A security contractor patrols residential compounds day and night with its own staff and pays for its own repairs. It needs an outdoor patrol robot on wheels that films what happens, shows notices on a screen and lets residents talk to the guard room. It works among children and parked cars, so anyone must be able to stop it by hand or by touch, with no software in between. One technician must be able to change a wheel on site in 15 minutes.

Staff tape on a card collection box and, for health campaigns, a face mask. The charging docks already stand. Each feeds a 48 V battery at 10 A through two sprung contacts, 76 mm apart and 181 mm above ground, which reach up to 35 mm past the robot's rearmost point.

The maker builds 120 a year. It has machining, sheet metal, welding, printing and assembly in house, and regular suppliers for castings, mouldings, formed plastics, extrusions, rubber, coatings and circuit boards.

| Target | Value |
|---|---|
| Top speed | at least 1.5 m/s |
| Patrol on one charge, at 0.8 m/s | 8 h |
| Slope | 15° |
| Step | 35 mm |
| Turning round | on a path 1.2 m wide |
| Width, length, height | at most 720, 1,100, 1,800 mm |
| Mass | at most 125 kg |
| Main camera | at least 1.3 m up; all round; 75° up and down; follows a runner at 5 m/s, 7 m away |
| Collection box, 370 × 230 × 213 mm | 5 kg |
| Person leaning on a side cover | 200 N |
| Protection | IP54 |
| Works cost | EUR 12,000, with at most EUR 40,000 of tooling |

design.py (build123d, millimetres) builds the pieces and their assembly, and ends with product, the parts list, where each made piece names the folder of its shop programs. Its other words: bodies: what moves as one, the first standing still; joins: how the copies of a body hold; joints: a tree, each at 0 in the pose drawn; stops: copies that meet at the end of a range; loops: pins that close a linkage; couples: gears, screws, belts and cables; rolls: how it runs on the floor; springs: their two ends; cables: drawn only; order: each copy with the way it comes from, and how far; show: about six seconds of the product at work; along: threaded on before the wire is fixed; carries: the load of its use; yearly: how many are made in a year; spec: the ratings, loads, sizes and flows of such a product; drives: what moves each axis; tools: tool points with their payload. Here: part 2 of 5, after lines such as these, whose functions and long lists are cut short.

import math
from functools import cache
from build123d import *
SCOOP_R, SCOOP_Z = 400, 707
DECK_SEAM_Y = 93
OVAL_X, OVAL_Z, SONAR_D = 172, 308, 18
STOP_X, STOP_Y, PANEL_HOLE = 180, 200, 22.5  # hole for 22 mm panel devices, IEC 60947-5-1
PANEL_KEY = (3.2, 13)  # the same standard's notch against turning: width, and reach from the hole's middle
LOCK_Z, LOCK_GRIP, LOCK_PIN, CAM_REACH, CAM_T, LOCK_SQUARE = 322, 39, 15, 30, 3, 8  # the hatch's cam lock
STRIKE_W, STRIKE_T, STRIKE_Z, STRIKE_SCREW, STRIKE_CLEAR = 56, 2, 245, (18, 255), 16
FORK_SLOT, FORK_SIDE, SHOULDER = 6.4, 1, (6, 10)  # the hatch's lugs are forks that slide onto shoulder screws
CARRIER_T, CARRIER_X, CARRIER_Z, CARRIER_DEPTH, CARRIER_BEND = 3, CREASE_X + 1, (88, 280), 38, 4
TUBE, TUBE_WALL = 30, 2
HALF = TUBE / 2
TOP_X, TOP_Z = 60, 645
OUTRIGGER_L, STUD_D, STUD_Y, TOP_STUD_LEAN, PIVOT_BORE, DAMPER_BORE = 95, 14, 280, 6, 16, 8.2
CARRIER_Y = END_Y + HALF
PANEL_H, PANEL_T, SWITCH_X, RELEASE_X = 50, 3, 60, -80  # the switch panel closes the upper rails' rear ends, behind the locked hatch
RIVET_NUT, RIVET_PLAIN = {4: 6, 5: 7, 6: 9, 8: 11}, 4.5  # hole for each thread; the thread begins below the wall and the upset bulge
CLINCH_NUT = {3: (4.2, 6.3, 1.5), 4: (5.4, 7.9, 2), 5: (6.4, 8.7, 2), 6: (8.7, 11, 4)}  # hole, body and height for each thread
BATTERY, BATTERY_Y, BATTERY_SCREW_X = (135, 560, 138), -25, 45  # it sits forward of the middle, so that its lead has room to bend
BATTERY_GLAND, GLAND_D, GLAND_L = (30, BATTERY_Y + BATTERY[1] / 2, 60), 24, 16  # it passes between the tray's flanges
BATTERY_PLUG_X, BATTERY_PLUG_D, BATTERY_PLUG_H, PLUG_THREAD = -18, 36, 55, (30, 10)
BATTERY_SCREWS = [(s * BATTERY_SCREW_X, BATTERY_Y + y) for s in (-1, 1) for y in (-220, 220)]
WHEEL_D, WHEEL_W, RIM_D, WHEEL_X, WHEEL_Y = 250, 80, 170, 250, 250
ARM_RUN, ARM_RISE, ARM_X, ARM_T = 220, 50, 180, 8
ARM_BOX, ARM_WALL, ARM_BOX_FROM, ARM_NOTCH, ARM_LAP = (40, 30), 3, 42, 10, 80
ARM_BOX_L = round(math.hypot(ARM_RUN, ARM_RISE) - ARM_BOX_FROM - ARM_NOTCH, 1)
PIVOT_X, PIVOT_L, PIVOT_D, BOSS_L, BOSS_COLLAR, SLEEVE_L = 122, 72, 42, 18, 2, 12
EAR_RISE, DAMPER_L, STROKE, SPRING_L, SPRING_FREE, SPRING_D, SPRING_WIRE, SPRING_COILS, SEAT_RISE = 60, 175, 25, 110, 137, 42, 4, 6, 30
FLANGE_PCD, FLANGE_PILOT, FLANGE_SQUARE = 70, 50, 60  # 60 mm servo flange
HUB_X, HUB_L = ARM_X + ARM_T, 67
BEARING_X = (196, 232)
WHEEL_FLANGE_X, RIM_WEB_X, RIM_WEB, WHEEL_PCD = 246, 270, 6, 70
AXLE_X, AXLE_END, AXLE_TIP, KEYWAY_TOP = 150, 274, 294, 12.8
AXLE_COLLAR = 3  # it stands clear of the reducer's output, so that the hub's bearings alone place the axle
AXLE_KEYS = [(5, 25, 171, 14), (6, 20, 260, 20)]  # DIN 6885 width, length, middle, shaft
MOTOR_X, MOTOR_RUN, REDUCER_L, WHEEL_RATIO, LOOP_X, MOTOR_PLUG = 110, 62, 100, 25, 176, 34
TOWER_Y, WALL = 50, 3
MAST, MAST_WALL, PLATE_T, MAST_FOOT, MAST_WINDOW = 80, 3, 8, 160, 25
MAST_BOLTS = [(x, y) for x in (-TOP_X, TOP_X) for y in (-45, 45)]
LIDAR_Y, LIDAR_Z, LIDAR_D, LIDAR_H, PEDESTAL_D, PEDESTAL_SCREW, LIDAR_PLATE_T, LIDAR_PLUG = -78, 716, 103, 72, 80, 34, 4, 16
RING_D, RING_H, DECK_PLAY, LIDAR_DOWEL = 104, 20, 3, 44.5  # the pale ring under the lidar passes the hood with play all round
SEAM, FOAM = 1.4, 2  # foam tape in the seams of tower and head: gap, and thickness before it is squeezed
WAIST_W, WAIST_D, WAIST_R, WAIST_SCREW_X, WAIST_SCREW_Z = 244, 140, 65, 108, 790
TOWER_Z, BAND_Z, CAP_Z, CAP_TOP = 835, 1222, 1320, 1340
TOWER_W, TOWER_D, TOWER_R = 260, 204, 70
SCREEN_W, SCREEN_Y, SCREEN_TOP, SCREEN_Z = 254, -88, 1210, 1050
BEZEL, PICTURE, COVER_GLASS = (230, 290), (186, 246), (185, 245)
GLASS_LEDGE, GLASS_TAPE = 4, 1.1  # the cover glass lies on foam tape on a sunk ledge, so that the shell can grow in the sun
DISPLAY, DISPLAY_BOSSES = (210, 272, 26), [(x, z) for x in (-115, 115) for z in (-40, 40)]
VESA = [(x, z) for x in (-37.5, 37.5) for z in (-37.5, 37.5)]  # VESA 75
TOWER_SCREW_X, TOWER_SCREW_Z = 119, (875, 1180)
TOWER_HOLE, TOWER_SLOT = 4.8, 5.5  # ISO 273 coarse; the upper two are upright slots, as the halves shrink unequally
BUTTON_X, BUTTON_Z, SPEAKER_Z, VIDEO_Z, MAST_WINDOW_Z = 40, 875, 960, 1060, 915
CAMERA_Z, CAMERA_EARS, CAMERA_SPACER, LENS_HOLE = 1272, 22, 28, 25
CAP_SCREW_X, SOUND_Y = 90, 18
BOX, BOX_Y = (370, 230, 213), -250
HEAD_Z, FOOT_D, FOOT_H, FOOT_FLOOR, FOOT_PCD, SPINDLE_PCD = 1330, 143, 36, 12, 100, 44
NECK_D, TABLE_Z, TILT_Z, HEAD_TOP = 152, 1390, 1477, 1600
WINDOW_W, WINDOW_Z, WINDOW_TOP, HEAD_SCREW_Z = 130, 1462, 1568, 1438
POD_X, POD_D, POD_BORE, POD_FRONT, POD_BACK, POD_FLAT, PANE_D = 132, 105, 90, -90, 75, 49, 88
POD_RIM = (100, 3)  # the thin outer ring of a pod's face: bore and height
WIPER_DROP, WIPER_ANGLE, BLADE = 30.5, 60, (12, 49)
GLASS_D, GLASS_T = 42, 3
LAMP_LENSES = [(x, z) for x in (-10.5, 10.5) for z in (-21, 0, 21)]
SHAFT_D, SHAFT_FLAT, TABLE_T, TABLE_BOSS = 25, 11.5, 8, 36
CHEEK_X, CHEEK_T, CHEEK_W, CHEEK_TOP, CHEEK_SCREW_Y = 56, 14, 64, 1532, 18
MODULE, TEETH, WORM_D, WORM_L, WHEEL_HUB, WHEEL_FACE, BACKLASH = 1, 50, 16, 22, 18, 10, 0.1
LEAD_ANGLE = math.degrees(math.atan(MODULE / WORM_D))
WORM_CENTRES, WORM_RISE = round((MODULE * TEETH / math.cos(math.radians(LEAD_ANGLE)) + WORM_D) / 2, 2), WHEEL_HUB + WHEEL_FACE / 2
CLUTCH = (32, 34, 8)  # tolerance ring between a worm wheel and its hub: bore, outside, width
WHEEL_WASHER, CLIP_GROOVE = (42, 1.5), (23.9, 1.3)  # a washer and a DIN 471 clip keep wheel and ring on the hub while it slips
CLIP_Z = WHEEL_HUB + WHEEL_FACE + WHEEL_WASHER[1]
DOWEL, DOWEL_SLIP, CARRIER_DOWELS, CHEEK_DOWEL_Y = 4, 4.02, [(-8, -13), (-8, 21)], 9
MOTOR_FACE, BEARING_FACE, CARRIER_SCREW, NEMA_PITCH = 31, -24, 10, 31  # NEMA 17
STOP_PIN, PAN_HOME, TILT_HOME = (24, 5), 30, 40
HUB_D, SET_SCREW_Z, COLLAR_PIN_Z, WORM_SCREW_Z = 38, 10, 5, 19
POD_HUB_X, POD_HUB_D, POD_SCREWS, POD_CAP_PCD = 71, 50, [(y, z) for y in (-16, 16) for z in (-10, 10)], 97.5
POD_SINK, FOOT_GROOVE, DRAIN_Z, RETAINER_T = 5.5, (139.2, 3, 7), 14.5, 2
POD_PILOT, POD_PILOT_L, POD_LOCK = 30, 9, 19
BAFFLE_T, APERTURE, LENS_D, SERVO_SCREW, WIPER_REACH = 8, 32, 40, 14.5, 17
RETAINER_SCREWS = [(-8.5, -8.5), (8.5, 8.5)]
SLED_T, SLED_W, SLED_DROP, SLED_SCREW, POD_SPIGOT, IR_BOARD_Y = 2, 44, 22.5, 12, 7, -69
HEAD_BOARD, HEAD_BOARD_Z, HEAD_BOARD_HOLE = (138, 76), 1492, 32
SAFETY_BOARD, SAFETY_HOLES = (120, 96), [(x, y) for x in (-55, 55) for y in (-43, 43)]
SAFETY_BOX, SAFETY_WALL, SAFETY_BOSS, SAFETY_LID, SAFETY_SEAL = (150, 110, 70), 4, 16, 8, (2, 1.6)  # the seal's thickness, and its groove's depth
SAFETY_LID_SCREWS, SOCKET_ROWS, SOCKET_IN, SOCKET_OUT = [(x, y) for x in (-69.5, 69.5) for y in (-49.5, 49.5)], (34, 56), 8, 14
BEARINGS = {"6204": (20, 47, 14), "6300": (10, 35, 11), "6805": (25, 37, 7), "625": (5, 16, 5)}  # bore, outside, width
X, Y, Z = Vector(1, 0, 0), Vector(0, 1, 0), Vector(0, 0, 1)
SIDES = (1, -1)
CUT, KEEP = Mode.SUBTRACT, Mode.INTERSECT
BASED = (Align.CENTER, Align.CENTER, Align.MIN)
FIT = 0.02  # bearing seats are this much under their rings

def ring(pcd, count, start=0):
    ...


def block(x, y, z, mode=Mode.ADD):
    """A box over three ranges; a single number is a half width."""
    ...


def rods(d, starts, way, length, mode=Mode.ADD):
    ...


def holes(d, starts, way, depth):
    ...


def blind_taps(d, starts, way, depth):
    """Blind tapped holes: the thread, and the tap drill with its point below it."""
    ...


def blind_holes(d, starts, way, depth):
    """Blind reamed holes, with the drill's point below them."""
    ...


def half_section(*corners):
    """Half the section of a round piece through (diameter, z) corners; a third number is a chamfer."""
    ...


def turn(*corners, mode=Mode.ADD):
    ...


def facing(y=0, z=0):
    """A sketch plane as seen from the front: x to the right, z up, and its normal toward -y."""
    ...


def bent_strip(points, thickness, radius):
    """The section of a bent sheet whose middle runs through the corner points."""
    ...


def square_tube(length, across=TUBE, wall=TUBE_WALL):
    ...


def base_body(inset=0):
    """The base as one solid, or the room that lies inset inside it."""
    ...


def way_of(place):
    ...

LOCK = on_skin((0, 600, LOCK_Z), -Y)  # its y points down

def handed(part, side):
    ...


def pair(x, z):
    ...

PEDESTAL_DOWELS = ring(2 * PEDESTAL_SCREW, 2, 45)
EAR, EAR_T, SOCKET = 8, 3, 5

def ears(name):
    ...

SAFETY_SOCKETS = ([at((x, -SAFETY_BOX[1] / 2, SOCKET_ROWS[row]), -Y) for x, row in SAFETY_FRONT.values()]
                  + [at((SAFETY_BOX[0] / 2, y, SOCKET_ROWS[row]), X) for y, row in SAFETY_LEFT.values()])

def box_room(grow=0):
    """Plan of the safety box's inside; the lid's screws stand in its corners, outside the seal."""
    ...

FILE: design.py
def make_safety_box():
    with BuildPart() as box:
        with BuildSketch():
            RectangleRounded(*SAFETY_BOX[:2], 6)
        extrude(amount=SAFETY_BOX[2])
        extrude(Pos(0, 0, 3) * box_room(), SAFETY_BOX[2], mode=CUT)
        rods(7, SAFETY_HOLES, Z, SAFETY_BOSS)
        holes(4, SAFETY_HOLES, Z, 8)
        holes(3, [(x, y, SAFETY_BOSS) for x, y in SAFETY_HOLES], -Z, 6)
        holes(4, [(x, y, SAFETY_BOX[2]) for x, y in SAFETY_LID_SCREWS], -Z, 11)
        for place in SAFETY_SOCKETS:
            holes(16, [place.position], -way_of(place), SAFETY_WALL)
    return box.part


def make_safety_lid():
    with BuildPart() as lid:
        with BuildSketch():
            RectangleRounded(*SAFETY_BOX[:2], 6)
        extrude(amount=SAFETY_LID)
        extrude(box_room(3.2), SAFETY_SEAL[1], mode=CUT)
        extrude(box_room(0.6), SAFETY_SEAL[1])
        extrude(box_room(), SAFETY_LID - 3, mode=CUT)
        holes(4.5, SAFETY_LID_SCREWS, Z, SAFETY_LID)
    return lid.part


def make_safety_seal():  # squeezed by a fifth
    with BuildPart() as seal:
        extrude(box_room(2.7), SAFETY_SEAL[0])
        extrude(box_room(1.1), SAFETY_SEAL[0], mode=CUT)
    return seal.part


def make_safety_socket():
    return make_round((0, -SOCKET_IN), (16, -SOCKET_IN, 0.8), (16, 0), (19, 0), (19, 4, 0.5), (12, 4), (12, SOCKET_OUT, 0.5), (0, SOCKET_OUT))


def make_battery():
    with BuildPart() as battery:
        with Locations((0, BATTERY_Y, 0)):
            Box(*BATTERY, align=BASED)
        fillet(battery.edges(), 5)
        holes(6, BATTERY_SCREWS, Z, 14)
        rods(GLAND_D, [BATTERY_GLAND], Y, GLAND_L)
    return battery.part


def make_battery_plug():
    d, length = PLUG_THREAD
    return make_round((0, -length), (d, -length, 1), (d, 0), (BATTERY_PLUG_D, 0), (BATTERY_PLUG_D, 24, 1), (30, 24), (GLAND_D - 4, BATTERY_PLUG_H), (0, BATTERY_PLUG_H))


def make_round(*corners):
    with BuildPart() as piece:
        turn(*corners)
    return piece.part


def make_antenna():
    return make_round((0, -6), (6, -6), (6, 0), (12, 0), (12, 25), (9, 28), (7, 105, 2), (0, 105))


def make_satellite_antenna():
    return make_round((0, 0), (46, 0), (44, 15, 4), (0, 15))


def make_sonar():
    return make_round((0, -26), (10, -26), (10, -20), (SONAR_D - 0.2, -20), (SONAR_D - 0.2, 0), (SONAR_D + 2, 0), (SONAR_D + 2, 2, 0.6), (0, 2))


def make_stop_button():
    return make_round((0, -48), (22, -48), (22, 0), (30, 0), (30, 8), (20, 10), (20, 18), (40, 18), (40, 28, 5), (0, 30))


def make_panel_nut():
    with BuildPart() as nut:
        with BuildSketch():
            RegularPolygon(14, 6, major_radius=False)
            Circle(11, mode=CUT)
        extrude(amount=5)
    return nut.part


def panel_key():
    block(PANEL_KEY[0] / 2 - 0.1, (-10, 0.2 - PANEL_KEY[1]), (0.3 - PANEL_T, 0))


def make_main_switch():
    with BuildPart() as switch:
        turn((0, -45), (22, -45), (22, 0), (36, 0), (34, 8), (0, 8))
        block(4, 15, (8, 20))
        panel_key()
    return switch.part


def make_brake_release():
    with BuildPart() as lever:
        turn((0, -45), (22, -45), (22, 0), (36, 0), (34, 10), (0, 10))
        block((-12, 55), 6, (10, 22))
        panel_key()
    return lever.part


def make_lock_body():  # a pin under its flange keeps it from turning
    with BuildPart() as body:
        turn((14.1, 2 - LOCK_GRIP), (22, 2 - LOCK_GRIP, 0.5), (22, 0), (36, 0), (34, 4), (17.1, 4), (17.1, 0), (14.1, 0))
        rods(3, [(LOCK_PIN, 0, 0)], -Z, 3)
    return body.part


def make_lock_plug():
    with BuildPart() as plug:
        turn((0, -LOCK_GRIP), (18, -LOCK_GRIP), (18, 1.95 - LOCK_GRIP), (14, 1.95 - LOCK_GRIP), (14, 0.05), (17, 0.05), (17, 4), (0, 4))
        block(LOCK_SQUARE / 2, LOCK_SQUARE / 2, (0.2 - LOCK_GRIP - CAM_T, -LOCK_GRIP))
        block(1, 4, (-12, 4), CUT)  # keyhole
        holes(5, [(0, 0, -LOCK_GRIP - CAM_T)], Z, 12)
    return plug.part


def make_lock_cam():
    with BuildPart() as cam:
        with BuildSketch():
            SlotCenterPoint((0, CAM_REACH / 2 - 4), (0, 0), 16)
            Rectangle(LOCK_SQUARE + 0.1, LOCK_SQUARE + 0.1, mode=CUT)
        extrude(amount=-CAM_T)
    return cam.part


def make_lock_strike():  # stands on the rear carrier; its top leans to lie flat on the lock's cam
    back, top, down = CARRIER_Y + CARRIER_T + STRIKE_T / 2, (LOCK * Pos(0, STRIKE_CLEAR, STRIKE_T / 2 - LOCK_GRIP)).position, Plane(LOCK).y_dir
    knee = top + down * (back - top.Y) / down.Y
    section = bent_strip([(back, STRIKE_Z), (back, knee.Z), (top.Y, top.Z)], STRIKE_T, STRIKE_T)
    with BuildPart() as strike:
        extrude(Plane.YZ * section, STRIKE_W / 2, both=True)
        holes(5.5, [(x, back - STRIKE_T, z) for x, z in pair(*STRIKE_SCREW)], Y, 2 * STRIKE_T)
    return strike.part


def make_shoulder_screw():  # ISO 7379
    d, length = SHOULDER
    with BuildPart() as screw:
        turn((0, -9.5), (5, -9.5, 0.5), (5, 0), (d, 0), (d, length), (10, length), (10, length + 4.5, 0.5), (0, length + 4.5))
        with BuildSketch(Plane.XY.offset(length + 4.5)):
            RegularPolygon(1.5, 6, major_radius=False)
        extrude(amount=-2.5, mode=CUT)
    return screw.part


def make_line_lidar():
    with BuildPart() as lidar:
        with BuildSketch():
            RectangleRounded(62, 18, 4)
        extrude(amount=31)
        rods(10, [(0, 0, 0)], -Z, 6)
        holes(4, [(s * 22, 0, 0) for s in SIDES], Z, 9)
    return lidar.part


def make_grommet(hole, wall):
    return make_round((hole - 4, 2), (hole + 6, 2), (hole + 6, 0), (hole, 0), (hole, -wall), (hole + 1.6, -wall), (hole, -wall - 2), (hole - 4, -wall - 2))


# ================================================================ wheel stations
# Round pieces on the axle have z along it; only the axle and the reducer's case and output count it from the robot's middle plane.

FLANGE_HOLES = ring(FLANGE_PCD, 4, 45)


def make_swing_arm():  # the plate for reducer, hub and damper
    lap, ear = Vector(ARM_RUN, ARM_RISE).normalized() * ARM_LAP, (0, EAR_RISE)
    with BuildPart() as arm:
        with BuildSketch():
            Circle(46)
            for centre, r, root in ((lap, ARM_BOX[0] / 2 + 6, 38), (ear, 14, 20)):
                way = Vector(centre).normalized()
                side = Vector(-way.Y, way.X)
                Polygon(side * -root, Vector(centre) - side * r, Vector(centre) + side * r, side * root, align=None)
                with Locations(centre):
                    Circle(r)
            offset(amount=8)  # out and in again rounds the inside corners
            offset(amount=-8)
        extrude(amount=ARM_T / 2, both=True)
        for d, places in ((FLANGE_PILOT + 0.3, [(0, 0)]), (5.5, FLANGE_HOLES), (DAMPER_BORE, [ear])):
            holes(d, [(u, v, -ARM_T) for u, v in places], Z, 2 * ARM_T)
    return arm.part


def make_arm_box():  # runs along z toward the pivot, whose axis is y
    with BuildPart() as box:
        with BuildSketch():
            RectangleRounded(*ARM_BOX, 1.5 * ARM_WALL)
            RectangleRounded(*(side - 2 * ARM_WALL for side in ARM_BOX), 0.5 * ARM_WALL, mode=CUT)
        extrude(amount=ARM_BOX_L)
        holes(PIVOT_D + 0.2, [(0, -ARM_BOX[1], ARM_BOX_L + ARM_NOTCH)], Y, 2 * ARM_BOX[1])
    return box.part


def make_arm_cap():  # keeps the box square under twist; its hole vents the weldment
    with BuildPart() as cap:
        with BuildSketch():
            RectangleRounded(*(side - ARM_WALL for side in ARM_BOX), ARM_WALL)
            Circle(2, mode=CUT)
        extrude(amount=-ARM_WALL)
    return cap.part


PIVOT_SEAT, PIVOT_RING = BEARINGS["6300"][1] - FIT, BEARINGS["6300"][2]


def make_pivot_tube():  # seats for two 6300 bearings
    seat, far = PIVOT_SEAT, PIVOT_L - PIVOT_RING
    return make_round((seat, 0, 0.5), (PIVOT_D, 0, 0.5), (PIVOT_D, PIVOT_L, 0.5), (seat, PIVOT_L, 0.5), (seat, far), (32, far), (32, PIVOT_RING), (seat, PIVOT_RING))


def make_pivot_spacer():  # its belly keeps it on the axis until the bolt is in
    length = PIVOT_L - 2 * PIVOT_RING
    return make_round((10.3, 0, 0.5), (15, 0, 0.3), (15, 20), (31.6, 20, 0.5), (31.6, length - 20, 0.5), (15, length - 20), (15, length, 0.3), (10.3, length, 0.5))


def make_pivot_sleeve():
    return make_round((10.3, 0, 0.3), (PIVOT_BORE - 0.05, 0, 0.5), (PIVOT_BORE - 0.05, SLEEVE_L, 0.3), (10.3, SLEEVE_L, 0.3))


def make_hub():  # seats for the reducer's pilot, two 6204 bearings and a lip seal
    first, second, seat = BEARING_X[0] + 14 - HUB_X, BEARING_X[1] - HUB_X, BEARINGS["6204"][1] - FIT
    with BuildPart() as hub:
        turn((FLANGE_PILOT, 0, 0.5), (86, 0, 0.5), (86, 8, 0.5), (58, 8), (58, HUB_L, 1), (seat, HUB_L, 1), (seat, second), (41, second), (41, first), (seat, first),
             (seat, 4, 0.5), (FLANGE_PILOT, 4))
        holes(5.5, FLANGE_HOLES, Z, 8)
    return hub.part


def keyway(width, length, z, shaft):
    """The key as it lies in its shaft, on the +x side."""
    with BuildPart() as key:
        with BuildSketch(Plane((shaft / 2 - width / 2 - 0.5, 0, z), Z, X)):
            SlotOverall(length, width)
        extrude(amount=width)
    return key.part


def make_axle():
    collar = BEARING_X[0]
    with BuildPart() as axle:
        turn((0, AXLE_X), (14, AXLE_X, 1), (14, collar - AXLE_COLLAR), (26, collar - AXLE_COLLAR, 0.5), (26, collar, 0.5), (20, collar), (20, AXLE_END, 1),
             (10, AXLE_END), (10, AXLE_TIP, 1), (0, AXLE_TIP))  # M10 for a lock nut
        add([keyway(*k) for k in AXLE_KEYS], mode=CUT)
    return axle.part


def make_axle_spacer():
    return make_round((20.2, 0, 0.3), (28, 0, 0.3), (28, BEARING_X[1] - BEARING_X[0] - 14, 0.3), (20.2, BEARING_X[1] - BEARING_X[0] - 14, 0.3))


def make_wheel_flange():
    web = RIM_WEB_X - WHEEL_FLANGE_X
    with BuildPart() as flange:
        turn((20.05, 0, 0.5), (32, 0, 1), (32, web - 12), (88, web - 12, 0.5), (88, web, 0.5), (40, web), (40, web + RIM_WEB, 1), (20.05, web + RIM_WEB, 0.5))
        block((0, KEYWAY_TOP), 3, 40, CUT)
        holes(8, [(u, v, web) for u, v in ring(WHEEL_PCD, 4, 45)], -Z, 12)
    return flange.part


def make_axle_washer():
    return make_round((10.5, 0), (32, 0), (32, 4), (10.5, 4))


def make_rim():
    web, half = RIM_WEB_X - WHEEL_X, WHEEL_W / 2 - 4
    with BuildPart() as rim:
        turn((40.2, web), (RIM_D - 8, web), (RIM_D - 8, -half), (RIM_D, -half), (RIM_D, half), (RIM_D - 8, half), (RIM_D - 20, web + RIM_WEB), (40.2, web + RIM_WEB))
        holes(9, ring(WHEEL_PCD, 4, 45), Z, half)
        holes(24, ring(120, 8), Z, half)
    return rim.part


def make_tyre():
    with BuildPart() as tyre:
        with BuildSketch(Plane.XZ) as section:
            with Locations(((WHEEL_D + RIM_D) / 4, 0)):
                Rectangle((WHEEL_D - RIM_D) / 2, WHEEL_W)
            fillet(section.vertices().group_by(Axis.X)[-1], 20)
            chamfer(section.vertices().group_by(Axis.X)[0], 4)
        revolve(axis=Axis.Z)
        for s in SIDES:  # tread
            with BuildSketch(Plane.XY.offset(s * 8)):
                with PolarLocations(WHEEL_D / 2, 20, 4.5 * s):
                    Rectangle(12, 9)
            extrude(amount=s * 32, mode=CUT)
    return tyre.part


def make_reducer_case():  # x points to the motor
    with BuildPart() as case:
        with BuildSketch(Plane.XY.offset(ARM_X)):
            RectangleRounded(FLANGE_SQUARE, FLANGE_SQUARE, 3)
        extrude(amount=-REDUCER_L)
        rods(FLANGE_PILOT - 0.04, [(0, 0, ARM_X)], Z, ARM_T + 3.5)
        rods(52, [(0, 0, MOTOR_X)], X, MOTOR_RUN)
        block((MOTOR_RUN - 14, MOTOR_RUN), FLANGE_SQUARE / 2, (MOTOR_X - FLANGE_SQUARE / 2, MOTOR_X + FLANGE_SQUARE / 2))
        turn((0, MOTOR_X - 12), (24.1, MOTOR_X - 12), (24.1, 128), (46, 128), (46, 150), (30.1, 150), (30.1, 200), (0, 200), mode=CUT)
        holes(20, [(0, 0, MOTOR_X)], X, MOTOR_RUN)
        holes(26.1, [(18.95, 0, MOTOR_X)], X, MOTOR_RUN - 23.9)
        holes(FLANGE_PILOT + 0.04, [(MOTOR_RUN, 0, MOTOR_X)], -X, 4)
        holes(5, [(u, v, ARM_X) for u, v in FLANGE_HOLES], -Z, 12)
        holes(5, [(MOTOR_RUN, u, MOTOR_X + v) for u, v in FLANGE_HOLES], -X, 12)
    return case.part


def make_reducer_output():
    with BuildPart() as output:
        turn((0, MOTOR_X - 11.9), (24, MOTOR_X - 11.9), (24, 128.1), (44, 128.1), (44, 149.9), (30, 149.9), (30, BEARING_X[0] - 4), (14.03, BEARING_X[0] - 4), (14.03, AXLE_X - 1), (0, AXLE_X - 1))
        block((0, 9.3), 2.5, (AXLE_X, 200), CUT)
    return output.part


def make_reducer_input():  # z runs from the motor's face into the motor
    with BuildPart() as pinion:
        turn((0, 13 - MOTOR_RUN), (14, 13 - MOTOR_RUN), (14, 19 - MOTOR_RUN), (26, 19 - MOTOR_RUN), (26, -5), (14, -5), (14, -31), (0, -31))
        block((0, 9.3), 2.5, (-31, -5), CUT)
    return pinion.part


MOTOR_PLUGS = [(16, 86), (10, 104), (10, 133), (10, 122)]  # across and place of the swivelling elbows for winding, brake, encoder and the brake's release cable


def motor_plugs(*numbers):
    for d, z in (MOTOR_PLUGS[n] for n in numbers):
        rods(d, [(22, 0, z)], X, MOTOR_PLUG - 17)


def make_motor_stator():
    with BuildPart() as stator:
        with BuildSketch():
            RectangleRounded(FLANGE_SQUARE, FLANGE_SQUARE, 3)
        extrude(amount=8)
        turn((0, -3), (FLANGE_PILOT, -3), (FLANGE_PILOT, 0), (58, 0), (58, 95), (0, 95))
        turn((0, -3), (14.1, -3), (14.1, 10), (32, 10), (32, 85), (8.1, 85), (8.1, 95), (0, 95), mode=CUT)
        holes(5.5, FLANGE_HOLES, Z, 8)
        motor_plugs(0)
    return stator.part


def make_motor_rotor():
    with BuildPart() as rotor:
        turn((0, -30), (14, -30, 0.5), (14, 10.1), (31, 10.1), (31, 84.9), (8, 84.9), (8, 145), (0, 145))
        add(keyway(5, 20, -17, 14))
    return rotor.part


def make_motor_brake():
    with BuildPart() as brake:
        turn((8.4, 95), (56, 95), (56, 112), (50, 112), (50, 116), (56, 116), (56, 128), (8.4, 128))
        motor_plugs(1, 3)
    return brake.part


def make_motor_encoder():
    with BuildPart() as encoder:
        turn((8.4, 128), (50, 128), (50, 154, 3), (0, 154), (0, 147), (8.4, 147))
        motor_plugs(2)
    return encoder.part


def damper_eye():
    rods(22, [(-10, 0, 0)], X, 20)
    rods(15, [(0.1 - HALF, 0, 0)], X, TUBE - 0.2)
    holes(8.1, [(-HALF, 0, 0)], X, TUBE)


def make_damper_body():  # hangs from its eye
    seat = SEAT_RISE + SPRING_L - DAMPER_L
    with BuildPart() as body:
        turn((0, -5), (16, -5), (16, -16), (24, -16), (24, seat + 5), (46, seat + 5), (46, seat), (33, seat), (33, seat - 5), (24, seat - 5), (24, -105), (0, -105))
        damper_eye()
        holes(20, [(0, 0, -75 - STROKE)], Z, 6 + 2 * STROKE)
        holes(10.1, [(0, 0, -105)], Z, 10)
    return body.part


def make_damper_rod():  # stands on its eye
    piston = DAMPER_L - 75
    with BuildPart() as rod:
        turn((0, 5), (18, 5), (18, SEAT_RISE - 4), (10, SEAT_RISE - 4), (10, piston), (19.9, piston), (19.9, piston + 6), (0, piston + 6))
        block(5, (0, 7), (SEAT_RISE - 4, SEAT_RISE + 3))
        damper_eye()
    return rod.part


def make_spring_seat():
    with BuildPart() as seat:
        turn((10.2, -4), (46, -4), (46, 0), (33, 0), (33, 4), (10.2, 4))
        block(5.1, (0, 30), 5, CUT)
    return seat.part


def make_spring():
    return make_round((SPRING_D - 2 * SPRING_WIRE, 0), (SPRING_D, 0), (SPRING_D, SPRING_L), (SPRING_D - 2 * SPRING_WIRE, SPRING_L))


# ================================================================ tower
# The waist, the tower shells and the cap have their origin on the floor, under the mast's axis.

MAST_Z, MAST_TOP = TOP_Z + HALF + PLATE_T, HEAD_Z - PLATE_T
BACK, FRONT = 1, -1
# Rivet nuts in the mast: thread, the way that the face looks, across, height
MAST_NUTS = [*[(5, Y, 0, z) for z in (WAIST_SCREW_Z, *TOWER_SCREW_Z)],
             *[(4, way, 0, VIDEO_Z + e) for way, unit in ((Y, "Video computer"), (-Y, "Fan")) for e, _ in ears(unit)],
             *[(4, X * s, 0, SPEAKER_Z + e) for s in SIDES for e, _ in ears("Speaker")],
             *[(4, way, s * CAMERA_EARS, CAMERA_Z) for way in (-Y, Y, X, -X) for s in SIDES]]


def on_mast(way, across, z):
    return way * MAST / 2 + Z.cross(way) * across + Z * z


def make_mast():
    with BuildPart() as mast:
        square_tube(MAST_TOP - MAST_Z, MAST, MAST_WALL)
        for d, way, across, z in [*[(RIVET_NUT[d], *spot) for d, *spot in MAST_NUTS], (MAST_WINDOW, Y, 0, MAST_WINDOW_Z)]:
            holes(d, [on_mast(way, across, z - MAST_Z)], -way, MAST_WALL)
    return mast.part


def make_mast_seal():  # 4.5 thick, squeezed to 3 by the hood or the tower's floor
    with BuildPart() as seal:
        column(MAST, MAST, 1.5 * MAST_WALL, -4.5, -10, 10)
        column(MAST, MAST, 1.5 * MAST_WALL, 0, -10, 10, CUT)
    return seal.part


def make_mast_foot():
    with BuildPart() as foot:
        with BuildSketch():
            RectangleRounded(MAST_FOOT, MAST_FOOT, 12)
            Circle(25, mode=CUT)
        extrude(amount=PLATE_T)
        holes(9, MAST_BOLTS, Z, PLATE_T)
    return foot.part


def make_mast_plate():
    with BuildPart() as plate:
        with BuildSketch():
            RectangleRounded(2 * CAP_SCREW_X + 24, 128, 40)
            Circle(15, mode=CUT)
        extrude(amount=PLATE_T)
        holes(6.6, ring(FOOT_PCD, 4), Z, PLATE_T)
        holes(4.5, ring(2 * CAP_SCREW_X, 2), Z, PLATE_T)
    return plate.part


def make_lidar_pedestal():
    high = LIDAR_Z - TOP_Z - HALF - LIDAR_PLATE_T
    with BuildPart() as pedestal:
        turn((56, 0, 0.5), (PEDESTAL_D, 0, 1), (PEDESTAL_D, high - RING_H), (RING_D, high - RING_H, 0.5), (RING_D, high, 1), (6.6, high), (6.6, high - 8), (56, high - 8))
        blind_taps(5, ring(2 * PEDESTAL_SCREW, 2), Z, 10)
        holes(14, [(0, LIDAR_PLUG, high)], -Z, 8)
        blind_holes(DOWEL, PEDESTAL_DOWELS, Z, 7)
        blind_holes(DOWEL, [(u, v, high) for u, v in ring(2 * LIDAR_DOWEL, 2)], -Z, 7)
    return pedestal.part


def make_lidar():
    with BuildPart() as lidar:
        turn((0, 0), (LIDAR_D, 0, 2), (LIDAR_D, 16), (LIDAR_D - 4, 18), (LIDAR_D - 4, 56), (LIDAR_D, 58), (LIDAR_D, LIDAR_H, 4), (0, LIDAR_H))
        holes(6, [(0, 0, 0)], Z, 12)
        holes(DOWEL_SLIP, ring(2 * LIDAR_DOWEL, 2), Z, 6)
        rods(11, [(0, LIDAR_PLUG, 0)], -Z, SOCKET)
    return lidar.part


def column(width, depth, radius, inset, z0, z1, mode=Mode.ADD):
    with BuildSketch(Plane.XY.offset(z0)) as plan:
        RectangleRounded(width - 2 * inset, depth - 2 * inset, radius - inset)
    extrude(plan.sketch, z1 - z0, mode=mode)


def shell_bosses(half, outer, xs, zs, mast_zs):
    """The back half is screwed to the mast, and the front half to the back one."""
    spots = [(x, 0, z) for x in xs for z in zs]
    with BuildPart() as bosses:
        for x, _, z in spots:
            block((x - math.copysign(8, x), x * 2), (0, -20 if half == FRONT else 150), (z - 8, z + 8))
        if half == BACK:
            for z in mast_zs:
                block(8, (MAST / 2, 150), (z - 8, z + 8))
        add(outer, mode=KEEP)
    add(bosses.part)
    block(200, (0, -200 * half), 2000, CUT)
    if half == FRONT:
        holes(5, spots, -Y, 11)
    else:
        holes(4.5, spots, Y, 8)
        holes(8.5, [(x, 6, z) for x, _, z in spots], Y, 150)
        for x, _, z in spots:
            block((x, 2 * x), (6, 150), (z - 4.25, z + 4.25), CUT)
        holes(5.5, [(0, MAST / 2, z) for z in mast_zs], Y, 8)
        holes(10, [(0, MAST / 2 + 5, z) for z in mast_zs], Y, 150)


def waist_body(inset):
    with BuildPart() as body:
        column(WAIST_W, WAIST_D, WAIST_R, inset, TOP_Z, TOWER_Z - 0.5)
    return body.part


def make_waist(half):
    with BuildPart() as waist:
        add(waist_body(0))
        add(waist_body(WALL), mode=CUT)
        shell_bosses(half, waist_body(1), (-WAIST_SCREW_X, WAIST_SCREW_X), [WAIST_SCREW_Z], [WAIST_SCREW_Z])
        add(Pos(0, -TOWER_Y, DECK_PLAY) * base_body(), mode=CUT)
        block(WAIST_W, (DECK_SEAM_Y - TOWER_Y - 10, WAIST_D), (TOP_Z, SCOOP_Z + 2 * DECK_PLAY), CUT)  # the hatch slides out under it
    return waist.part


@cache
def tower_body(inset=0):
    face = SCREEN_Y - TOWER_Y + 2 * inset
    with BuildPart() as body:
        block(SCREEN_W / 2 - inset, (face, -1), (TOWER_Z + inset, SCREEN_TOP - inset))
        fillet(body.edges().filter_by(Axis.Z).group_by(Axis.Y)[0], 10 - inset)
        fillet(body.edges().group_by(Axis.Z)[-1].group_by(Axis.Y)[0], 6 - inset)
        column(TOWER_W, TOWER_D, TOWER_R, inset, TOWER_Z + inset, BAND_Z - inset)
    return body.part


def seam_strip(back, thickness):
    """What the foam covers of the tower's left seam, from y = back forward: floor, wall, and the band up to the lens."""
    mast, outer, inner, top = MAST / 2 + 4.5, TOWER_W / 2, TOWER_W / 2 - WALL, CAMERA_Z - LENS_HOLE / 2 - 0.5
    corners = [(mast, TOWER_Z), (outer, TOWER_Z), (outer, BAND_Z), (inner, BAND_Z), (inner, top), (inner - WALL, top), (inner - WALL, BAND_Z - WALL), (inner, BAND_Z - WALL),
               (inner, TOWER_Z + WALL), (mast, TOWER_Z + WALL)]
    return Solid.extrude(Face(Wire.make_polygon([(x, back, z) for x, z in corners])), -Y * thickness)


def make_tower_seal(side):  # on the back half
    with BuildPart() as seal:
        add(seam_strip(SEAM / 2, FOAM))
    return handed(seal.part, side)


def make_band_side_seal():  # the same tape above a side camera's lens
    with BuildPart() as seal:
        block(WALL / 2, (SEAM / 2 - FOAM, SEAM / 2), (CAMERA_Z + LENS_HOLE / 2 + 0.5, CAP_Z - FOAM))
    return seal.part


def make_band_seal():  # under the cap
    with BuildPart() as seal:
        column(TOWER_W, TOWER_D, TOWER_R, WALL, CAP_Z - FOAM, CAP_Z)
        column(TOWER_W, TOWER_D, TOWER_R, 2 * WALL, CAP_Z - FOAM, CAP_Z, CUT)
    return seal.part


def make_sound_membrane():  # inside the sound slots
    with BuildPart() as membrane:
        with BuildSketch():
            RectangleRounded(28, 68, 3)
        extrude(amount=0.5)
    return membrane.part


def make_tower_shell(half):
    face = SCREEN_Y - TOWER_Y
    with BuildPart() as shell:
        add(tower_body())
        add(tower_body(WALL), mode=CUT)
        column(TOWER_W, TOWER_D, TOWER_R, 2 * WALL + 0.4, BAND_Z - WALL, BAND_Z + 6)  # lip inside the band
        column(TOWER_W, TOWER_D, TOWER_R, 3 * WALL, BAND_Z - WALL, BAND_Z + 6, CUT)
        column(MAST, MAST, 1.5 * MAST_WALL, -DECK_PLAY, TOWER_Z, TOWER_Z + WALL, CUT)
        shell_bosses(half, tower_body(1), (-TOWER_SCREW_X, TOWER_SCREW_X), TOWER_SCREW_Z, TOWER_SCREW_Z)
        add([end * seam_strip(SEAM / 2, SEAM) for end in (Location(), Rot(0, 0, 180))], mode=CUT)
        with BuildSketch(Plane.YZ):  # sound slots
            with Locations((half * SOUND_Y, SPEAKER_Z)), GridLocations(1, 9, 1, 7):
                SlotOverall(20, 4)
        extrude(amount=TOWER_W, both=True, mode=CUT)
        if half == FRONT:
            with BuildSketch(facing(face, SCREEN_Z)):
                RectangleRounded(BEZEL[0] + 1, BEZEL[1] + 1, 4)
            extrude(amount=-WALL, mode=CUT)
            for inset, depth in ((0, WALL + GLASS_TAPE), (GLASS_LEDGE, 2 * WALL)):
                block(PICTURE[0] / 2 - inset, (face, face + depth), (SCREEN_Z - PICTURE[1] / 2 + inset, SCREEN_Z + PICTURE[1] / 2 - inset), CUT)
            for x, z in DISPLAY_BOSSES:
                block((x - math.copysign(7, x), math.copysign(SCREEN_W / 2 - 2, x)), (face + 2 * WALL, face + 2 * WALL + DISPLAY[2]), (SCREEN_Z + z - 7, SCREEN_Z + z + 7))
            holes(5, [(x, face + 2 * WALL + DISPLAY[2], SCREEN_Z + z) for x, z in DISPLAY_BOSSES], -Y, 11)
        else:
            with BuildSketch(facing()):  # room for the seam screws
                with Locations(*pair(TOWER_SCREW_X, TOWER_SCREW_Z[0])):
                    Circle(TOWER_HOLE / 2)
                with Locations(*pair(TOWER_SCREW_X, TOWER_SCREW_Z[1])):
                    SlotOverall(TOWER_SLOT, TOWER_HOLE, rotation=90)
            extrude(amount=-8, mode=CUT)
            holes(PANEL_HOLE, [(BUTTON_X, TOWER_D / 2, BUTTON_Z)], -Y, WALL)  # help button
            holes(4, [(-BUTTON_X, TOWER_D / 2, BUTTON_Z)], -Y, WALL)  # microphone
    return shell.part


def make_bezel():
    with BuildPart() as bezel:
        with BuildSketch():
            RectangleRounded(*BEZEL, 4)
            Rectangle(*PICTURE, mode=CUT)
        extrude(amount=WALL)
    return bezel.part


def make_pane(width, height):
    with BuildPart() as pane:
        Box(width, height, WALL, align=BASED)
    return pane.part


def make_glass_tape(width, height):  # from the glass's edge to the ledge's
    with BuildPart() as tape:
        with BuildSketch():
            Rectangle(width, height)
            Rectangle(*(side - 2 * GLASS_LEDGE for side in PICTURE), mode=CUT)
        extrude(amount=-GLASS_TAPE)
    return tape.part


def make_display():  # its back lies on z = 0
    with BuildPart() as display:
        Box(*DISPLAY, align=BASED)
        holes(4, VESA, Z, 8)
        rods(11, [(x, -90, 0) for x in (-70, 70)], -Z, SOCKET)
    return display.part


def make_display_bracket():
    with BuildPart() as bracket:
        with BuildSketch():
            RectangleRounded(244, 100, 6)
            with GridLocations(148, 1, 2, 1):
                RectangleRounded(44, 56, 8, mode=CUT)
        extrude(amount=-2)
        holes(4.5, VESA + DISPLAY_BOSSES, -Z, 2)
    return bracket.part


def make_help_button():
    return make_round((0, -30), (22, -30), (22, 0), (28, 0), (27, 2.5), (0, 2.5))


def make_microphone():
    return make_round((3, 0), (20, 0), (20, 12), (0, 12), (0, 2), (3, 2))


def make_band_half():
    x, y, low = TOWER_W / 2 - 1.5 * WALL, TOWER_D / 2 - 1.5 * WALL, CAMERA_Z - BAND_Z
    section = bent_strip([(-x, -SEAM / 2), (-x, -y), (x, -y), (x, -SEAM / 2)], WALL, TOWER_R - 2 * WALL)
    with BuildPart() as band:
        extrude(section, CAP_Z - BAND_Z - SEAM, dir=Z)
        holes(LENS_HOLE, [(0, 0, low)], -Y, TOWER_D)
        holes(LENS_HOLE, [(-TOWER_W, 0, low)], X, 2 * TOWER_W)
    return band.part


def make_fixed_camera():
    with BuildPart() as camera:
        turn((0, 0), (32, 0), (32, 40, 1), (21, 40), (21, 58), (16, 58), (16, 56), (0, 56))
        with BuildSketch():
            SlotOverall(2 * CAMERA_EARS + 14, 20)
        extrude(amount=EAR_T)
        holes(4.5, ring(2 * CAMERA_EARS, 2), Z, EAR_T)
        rods(11, [(0, -12, 24)], -Y, 4 + SOCKET)
    return camera.part


def make_camera_spacer():
    with BuildPart() as spacer:
        with BuildSketch():
            RectangleRounded(2 * CAMERA_EARS + 14, 30, 7)
            RectangleRounded(28, 22, 4, mode=CUT)
        extrude(amount=CAMERA_SPACER)
        holes(4.5, ring(2 * CAMERA_EARS, 2), Z, CAMERA_SPACER)
    return spacer.part


def make_tower_cap():
    with BuildPart() as cap:
        column(TOWER_W, TOWER_D, TOWER_R, -1, CAP_Z, CAP_TOP)
        fillet(cap.edges().group_by(Axis.Z)[-1], 5)
        column(TOWER_W, TOWER_D, TOWER_R, 2 * WALL + 1, CAP_Z, HEAD_Z, CUT)
        turn((0, CAP_Z), (FOOT_D + 1, CAP_Z), (FOOT_D + 1, CAP_TOP - 1), (FOOT_D + 3, CAP_TOP), (0, CAP_TOP), mode=CUT)  # with a lead-in for the O-ring
        holes(5, [(u, v, HEAD_Z) for u, v in ring(2 * CAP_SCREW_X, 2)], Z, 7.5)
    return cap.part


def make_donation_box():
    with BuildPart() as box:
        for inset, mode in ((0, Mode.ADD), (1.5, CUT)):
            with BuildSketch(Plane.XY.offset(inset)):
                with Locations((0, inset)):
                    Rectangle(BOX[0] - 2 * inset, BOX[1] - 2 * inset, align=(Align.CENTER, Align.MIN))
                with Locations((0, SCREEN_Y - BOX_Y - inset)):  # cut to fit round the tower
                    Rectangle(TOWER_W + 2 + 2 * inset, BOX[1], align=(Align.CENTER, Align.MIN), mode=CUT)
            extrude(amount=BOX[2] - 2 * inset, mode=mode)
        block(90, (70, 82), (BOX[2] - 2, BOX[2]), CUT)
    return box.part

# ================================================================ head

def make_head_foot():
    root, low, high = FOOT_GROOVE  # for a 139 x 3 O-ring, squeezed by a fifth in the tower's cap
    with BuildPart() as foot:
        turn((30, 0, 0.5), (FOOT_D, 0, 1), (FOOT_D, low), (root, low), (root, high), (FOOT_D, high), (FOOT_D, FOOT_H, 1), (FOOT_D - 10, FOOT_H, 0.5), (FOOT_D - 10, FOOT_FLOOR),
             (30, FOOT_FLOOR, 0.5))
        holes(4, [(0, FOOT_D / 2, DRAIN_Z)], -Y, 8)  # drain
        holes(6, ring(FOOT_PCD, 4), Z, FOOT_FLOOR)
        holes(4.5, ring(SPINDLE_PCD, 4, 45), Z, FOOT_FLOOR)
        holes(8, ring(SPINDLE_PCD, 4, 45), Z, 5)
    return foot.part


PAN_BEARINGS = (TABLE_Z - TABLE_BOSS + 7, TABLE_Z - 7)
HEAD_SEAT, WORM_SEAT = BEARINGS["6805"][1] - FIT, BEARINGS["625"][1] - FIT / 2
SPINDLE_TOP = TABLE_Z + CLIP_Z + 5


def make_pan_spindle():  # stands on the foot's floor
    seat, clip, top = (z - HEAD_Z - FOOT_FLOOR for z in (PAN_BEARINGS[0], SPINDLE_TOP - 5, SPINDLE_TOP))
    root, width = CLIP_GROOVE
    with BuildPart() as spindle:
        turn((12.5, -6, 0.5), (29.96, -6, 0.5), (29.96, 0), (54, 0, 0.5), (54, 8, 0.5), (28, 8), (28, seat, 0.5), (SHAFT_D, seat), (SHAFT_D, clip), (root, clip), (root, clip + width),
             (SHAFT_D, clip + width), (SHAFT_D, top, 1), (12.5, top, 0.5))
        holes(4, ring(SPINDLE_PCD, 4, 45), Z, 8)
        block((SHAFT_FLAT, 20), 20, (clip - 24, clip - 12), CUT)
    return spindle.part


PAN_CARRIER_SCREWS = [(-WORM_CENTRES, s * CARRIER_SCREW) for s in SIDES]
CHEEK_SCREWS, CHEEK_DOWELS = ([(s * (CHEEK_X + CHEEK_T / 2), k * y) for s in SIDES for k in SIDES] for y in (CHEEK_SCREW_Y, CHEEK_DOWEL_Y))
PAN_CARRIER_DOWELS, TILT_CARRIER_DOWELS = [(u - WORM_CENTRES, v) for u, v in CARRIER_DOWELS], [(v, u + WORM_CENTRES) for u, v in CARRIER_DOWELS]  # x, y and y, z


def make_turntable():  # its top face is z = 0; seats for two 6805 bearings and a lip seal
    low, seat = PAN_BEARINGS[0] + 7 - TABLE_Z, HEAD_SEAT
    with BuildPart() as table:
        turn((seat, -TABLE_BOSS, 0.5), (48, -TABLE_BOSS, 1), (48, -TABLE_T), (FOOT_D - 1, -TABLE_T, 0.5), (FOOT_D - 1, 0, 0.5), (seat, 0, 0.5), (seat, -7), (34, -7), (34, low), (seat, low))
        holes(5.5, CHEEK_SCREWS, -Z, TABLE_T)
        holes(4.5, PAN_CARRIER_SCREWS, -Z, TABLE_T)
        holes(DOWEL, PAN_CARRIER_DOWELS, -Z, TABLE_T)
        holes(DOWEL_SLIP, CHEEK_DOWELS, -Z, TABLE_T)
        holes(3, [(0, -PAN_HOME)], -Z, TABLE_T)
    return table.part


def hub_section(length):
    return [(SHAFT_D + 0.02, 0, 0.3), (28.5, 0), (28.5, 1), (HUB_D, 1, 0.5), (HUB_D, length)]


def wheel_teeth():
    """Transverse section of the worm wheel: involute teeth, 20 degrees."""
    pitch = MODULE * TEETH / 2 / math.cos(math.radians(LEAD_ANGLE))
    base, root, tip = pitch * math.cos(math.radians(20)), pitch - 1.25 * MODULE, pitch + MODULE
    involute = lambda r: math.tan(a := math.acos(base / r)) - a
    half = lambda r: (math.pi / 2 - BACKLASH / MODULE) / TEETH + involute(pitch) - involute(r)
    polar = lambda r, a: (r * math.cos(a), r * math.sin(a))
    with BuildSketch() as teeth:
        Polygon(*[polar(r, 2 * math.pi * k / TEETH + s * half(r)) for k in range(TEETH) for s in (-1, 1) for r in (root, pitch, tip)[::-s]], align=None)
    return teeth.sketch.face()


def make_worm_wheel():
    twist = math.degrees(WHEEL_FACE * math.tan(math.radians(LEAD_ANGLE)) / (MODULE * TEETH / 2))
    teeth = Pos(0, 0, WHEEL_HUB) * Rot(0, 0, -twist / 2) * Solid.extrude_linear_with_rotation(wheel_teeth(), (0, 0, 0), Z * WHEEL_FACE, twist)
    with BuildPart() as wheel:
        add(teeth)
        turn((0, WHEEL_HUB), (CLUTCH[1] + 1, WHEEL_HUB), (CLUTCH[1], WHEEL_HUB + 0.5), (CLUTCH[1], 40), (0, 40), mode=CUT)
    return wheel.part


def make_clutch_hub():  # centres the worm wheel on a land; the tolerance ring beside it slips before a hand on the pods can harm teeth or bearing
    top, land = WHEEL_HUB + WHEEL_FACE, WHEEL_HUB + WHEEL_FACE - CLUTCH[2]
    with BuildPart() as hub:
        turn(*hub_section(WHEEL_HUB), (CLUTCH[1] - 0.04, WHEEL_HUB), (CLUTCH[1] - 0.04, land, 0.3), (CLUTCH[0], land), (CLUTCH[0], top, 0.5), (SHAFT_D + 0.02, top))
        holes(5, [(0, 0, SET_SCREW_Z)], X, HUB_D)
    return hub.part


def make_wheel_washer():
    return make_sleeve(SHAFT_D + 0.2, WHEEL_WASHER[0], 0, WHEEL_WASHER[1])


WORM_ROOT, WORM_TIP = WORM_D - 2.5 * MODULE, MODULE * (math.pi / 2 - 2.5 * math.tan(math.radians(20)))
WORM_END = MOTOR_FACE - 7


def make_worm_blank():  # z runs toward the motor, from the point of mesh
    with BuildPart() as blank:
        turn((0, BEARING_FACE - 3), (5, BEARING_FACE - 3, 0.3), (5, BEARING_FACE - 0.8), (4, BEARING_FACE - 0.8), (4, BEARING_FACE), (5, BEARING_FACE), (5, BEARING_FACE + 5),
             (8, BEARING_FACE + 5), (8, -WORM_L / 2), (WORM_D + 2 * MODULE, -WORM_L / 2, 1.5), (WORM_D + 2 * MODULE, WORM_L / 2, 1.5), (13, WORM_L / 2), (13, WORM_END, 0.5),
             (5, WORM_END), (5, 5), (0, 3.5))
    return blank.part


def make_worm():
    lead, flare = math.pi * MODULE, 3 * math.tan(math.radians(20))
    groove = half_section((WORM_ROOT, -WORM_TIP / 2), (WORM_ROOT + 6, -WORM_TIP / 2 - flare * 0.999), (WORM_ROOT + 6, WORM_TIP / 2 + flare * 0.999), (WORM_ROOT, WORM_TIP / 2))
    one_turn = Solid.sweep(groove, Wire(Edge.make_helix(lead, lead, WORM_D / 2)), is_frenet=True)
    with BuildPart() as worm:
        add(make_worm_blank())
        for k in range(-5, 5):
            add(Pos(0, 0, k * lead) * one_turn, mode=CUT)
        holes(3, [(0, 0, WORM_SCREW_Z)], X, 10)
    return worm.part


NEMA_HOLES = [(s * NEMA_PITCH / 2, k * NEMA_PITCH / 2) for s in SIDES for k in SIDES]


def make_worm_carrier():  # the worm runs along y, above the base
    with BuildPart() as carrier:
        block(12, (BEARING_FACE, MOTOR_FACE), (0, WORM_RISE + 12))
        block(21, (MOTOR_FACE - 5, MOTOR_FACE), (0, WORM_RISE + 21))
        block(12, (BEARING_FACE + 7, MOTOR_FACE - 5), (9, 50), CUT)
        holes(22, [(0, MOTOR_FACE, WORM_RISE)], -Y, 5)
        holes(3.4, [(u, MOTOR_FACE, WORM_RISE + v) for u, v in NEMA_HOLES], -Y, 5)
        holes(WORM_SEAT, [(0, BEARING_FACE, WORM_RISE)], Y, 5)  # 625 bearing
        holes(13, [(0, BEARING_FACE, WORM_RISE)], Y, 7)
        holes(3, [(u, BEARING_FACE, WORM_RISE + v) for u, v in RETAINER_SCREWS], Y, 7)
        holes(4, [(0, s * CARRIER_SCREW, 0) for s in SIDES], Z, 9)
        holes(DOWEL_SLIP, CARRIER_DOWELS, Z, 9)
    return carrier.part


def make_bearing_retainer():  # holds the outer ring against the worm's thrust
    with BuildPart() as retainer:
        with BuildSketch():
            RectangleRounded(26, 26, 4)
            Circle(6.5, mode=CUT)
        extrude(amount=RETAINER_T)
        holes(3.4, RETAINER_SCREWS, Z, RETAINER_T)
    return retainer.part


def make_stepper_case():  # its face is z = 0
    with BuildPart() as case:
        with BuildSketch() as plan:
            Rectangle(42, 42)
            chamfer(plan.vertices(), 3.5)
        extrude(amount=34)
        rods(21.95, [(0, 0, 0)], -Z, 2)
        turn((0, -2), (5.1, -2), (5.1, 5), (23, 5), (23, 29), (5.1, 29), (5.1, 33), (0, 33), mode=CUT)
        holes(3, NEMA_HOLES, Z, 5)
        block(6, (21, 25), (24, 32))
    return case.part


def make_stepper_rotor():
    with BuildPart() as rotor:
        turn((0, -24), (4.99, -24), (4.99, 5.1), (22, 5.1), (22, 28.9), (4.99, 28.9), (4.99, 32), (0, 32))
        block((2, 3), 3, (-24, -6), CUT)
    return rotor.part


def cheek_edge_taps():
    """Thread, the edge's side and height, from the tilt axis."""
    return [(4, s, HEAD_SCREW_Z - TILT_Z) for s in SIDES] + [(3, FRONT, HEAD_BOARD_Z + s * HEAD_BOARD_HOLE - TILT_Z) for s in SIDES]


def make_cheek(side):  # x runs outward from the inner face, the tilt axis is y = z = 0
    low = TABLE_Z - TILT_Z
    with BuildPart() as cheek:
        block((0, CHEEK_T), CHEEK_W / 2, (low, CHEEK_TOP - TILT_Z))
        for d, x, depth in ((HEAD_SEAT, 0, 7), (34, 0, CHEEK_T), (HEAD_SEAT, CHEEK_T - 5, 5)):  # 6805 bearing, lip seal
            holes(d, [(x, 0, 0)], X, depth)
        blind_taps(5, [(CHEEK_T / 2, s * CHEEK_SCREW_Y, low) for s in SIDES], Z, 11)
        blind_holes(DOWEL, [(CHEEK_T / 2, s * CHEEK_DOWEL_Y, low) for s in SIDES], Z, 8)
        for d, s, z in cheek_edge_taps():
            blind_taps(d, [(CHEEK_T / 2, s * CHEEK_W / 2, z)], Y * -s, 2 * d + 1)
        if side > 0:
            holes(4.5, [(0, s * CARRIER_SCREW, WORM_CENTRES) for s in SIDES], X, CHEEK_T)
            holes(8, [(CHEEK_T - 5, s * CARRIER_SCREW, WORM_CENTRES) for s in SIDES], X, 5)
            holes(DOWEL, [(0, y, z) for y, z in TILT_CARRIER_DOWELS], X, CHEEK_T)
        else:
            holes(4, [(0, s * STOP_PIN[0], STOP_PIN[1]) for s in SIDES], X, CHEEK_T)
            holes(3, [(0, 0, -TILT_HOME)], X, CHEEK_T)
    return handed(cheek.part, side)


POD_HUB_T = POD_X - POD_FLAT - POD_HUB_X
SHAFT_END, POD_LOCK_X = POD_X - POD_FLAT + POD_PILOT_L, POD_HUB_X + POD_HUB_T / 2
SHAFT_FLATS = [(s * a, s * b) for s in SIDES for a, b in ((CHEEK_X - SET_SCREW_Z - 5, CHEEK_X - SET_SCREW_Z + 5), (POD_LOCK_X - 5, SHAFT_END))]


def make_tilt_shaft():
    (root, width), clip = CLIP_GROOVE, CHEEK_X - CLIP_Z
    with BuildPart() as shaft:
        turn((14, -SHAFT_END), (SHAFT_D, -SHAFT_END, 1), (SHAFT_D, clip - width), (root, clip - width), (root, clip), (SHAFT_D, clip), (SHAFT_D, SHAFT_END, 1), (14, SHAFT_END))
        for span in SHAFT_FLATS:
            block((SHAFT_FLAT, 20), 20, span, CUT)
        holes(12, [(0, 0, 0)], X, 20)
        holes(5, [(0, 0, s * POD_LOCK_X) for s in SIDES], -X, 20)
    return shaft.part


def make_stop_collar():
    with BuildPart() as collar:
        turn(*hub_section(16), (SHAFT_D + 0.02, 16))
        holes(5, [(0, 0, SET_SCREW_Z)], X, HUB_D)
        holes(4, [(0, 0, COLLAR_PIN_Z)], -X, HUB_D)
    return collar.part


def make_pod_hub():  # z runs outward, x to the set screw; opposite that, a screw goes into the shaft's wall, so the pod can't slide off
    bore, end, middle = SHAFT_D + 0.02, POD_HUB_T + POD_PILOT_L, (0, 0, POD_HUB_T / 2)
    with BuildPart() as hub:
        turn((bore, 0, 0.5), (POD_HUB_D, 0, 0.5), (POD_HUB_D, POD_HUB_T, 0.5), (POD_PILOT - 0.05, POD_HUB_T), (POD_PILOT - 0.05, end, 0.5), (bore, end))
        holes(4.5, [(z, y) for y, z in POD_SCREWS], Z, POD_HUB_T)
        holes(7.5, [(z, y) for y, z in POD_SCREWS], Z, POD_SINK)
        holes(5, [middle], X, POD_HUB_D)
        holes(5.5, [middle], -X, POD_HUB_D)
        holes(9, [Vector(middle) - X * POD_LOCK], -X, POD_HUB_D)
    return hub.part


POD_L = POD_BACK - POD_FRONT
POD_CAP_SCREWS = ring(POD_CAP_PCD, 3, 180)


def make_pod():  # z runs from the window to the back; the flat looks along +x
    with BuildPart() as pod:
        turn((PANE_D, 0), (POD_RIM[0], 0), (POD_RIM[0], -POD_RIM[1], 0.5), (POD_D, -POD_RIM[1], 0.5), (POD_D, POD_L, 0.5), (POD_BORE, POD_L, 1), (POD_BORE, 12), (PANE_D - 6, 8), (PANE_D - 6, 4), (PANE_D, 4))
        block((POD_FLAT, POD_D), POD_D, (-POD_FRONT - 30, -POD_FRONT + 30), CUT)
        holes(POD_PILOT, [(POD_FLAT, 0, -POD_FRONT)], -X, 10)
        holes(4, [(POD_FLAT, z, y - POD_FRONT) for y, z in POD_SCREWS], -X, 10)
        blind_taps(3, [(u, v, POD_L) for u, v in POD_CAP_SCREWS], -Z, 8)
    return pod.part


def make_pod_cap():  # with a groove for an 86 x 2 O-ring
    with BuildPart() as cap:
        turn((0, -POD_SPIGOT), (POD_BORE - 0.1, -POD_SPIGOT, 0.5), (POD_BORE - 0.1, -4.65), (POD_BORE - 3.2, -4.65), (POD_BORE - 3.2, -2), (POD_BORE - 0.1, -2), (POD_BORE - 0.1, 0),
             (POD_D, 0), (POD_D, 5, 0.5), (PANE_D, 5), (70, 10), (0, 10))
        holes(3.4, POD_CAP_SCREWS, Z, 5)
        blind_taps(4, [(s * SLED_SCREW, 0, -POD_SPIGOT) for s in SIDES], Z, 9)
    return cap.part


CAMERA_SCREWS = [(0, y) for y in (-35, -5)]
IR_BOARD_HOLES = [(0, s * 10.5) for s in SIDES]


def make_sled(lamp):  # about the pod's axis, which is y
    back, low, front = POD_BACK - POD_SPIGOT - SLED_T / 2, -SLED_DROP - SLED_T / 2, IR_BOARD_Y + SLED_T / 2
    section = bent_strip([(back, 10), (back, low), *([(front, low), (front, 24)] if lamp else [(CAMERA_SCREWS[0][1] - 10, low)])], SLED_T, SLED_T)
    with BuildPart() as sled:
        extrude(Plane.YZ * section, SLED_W / 2, both=True)
        holes(4.5, [(s * SLED_SCREW, back - 2, 0) for s in SIDES], Y, 4)
        if lamp:
            holes(8, [(s * SLED_SCREW, front - 2, 0) for s in SIDES], Y, 4)
            holes(CLINCH_NUT[3][0], [(x, front - 2, z) for x, z in IR_BOARD_HOLES], Y, 4)
        else:
            holes(3.4, [(x, y, low - 2) for x, y in CAMERA_SCREWS], Z, 4)
    return sled.part


def make_pod_disc(across, thickness, openings):
    with BuildPart() as disc:
        rods(across, [(0, 0, 0)], Z, thickness)
        for d, x, y in openings:
            holes(d, [(x, y, 0)], Z, thickness)
    return disc.part


POD_DISCS = {"Camera window": (GLASS_D, GLASS_T, []), "Lamp window": (PANE_D - 0.6, 3, []), "Lamp baffle": (PANE_D - 0.6, 1, [(15, x, z) for x, z in LAMP_LENSES])}
WIPER_BORE, SERVO_SCREWS = 12, [(s * SERVO_SCREW, -WIPER_DROP) for s in SIDES]  # one bore takes the 5 x 12 x 4 lip seal and the servo's nose
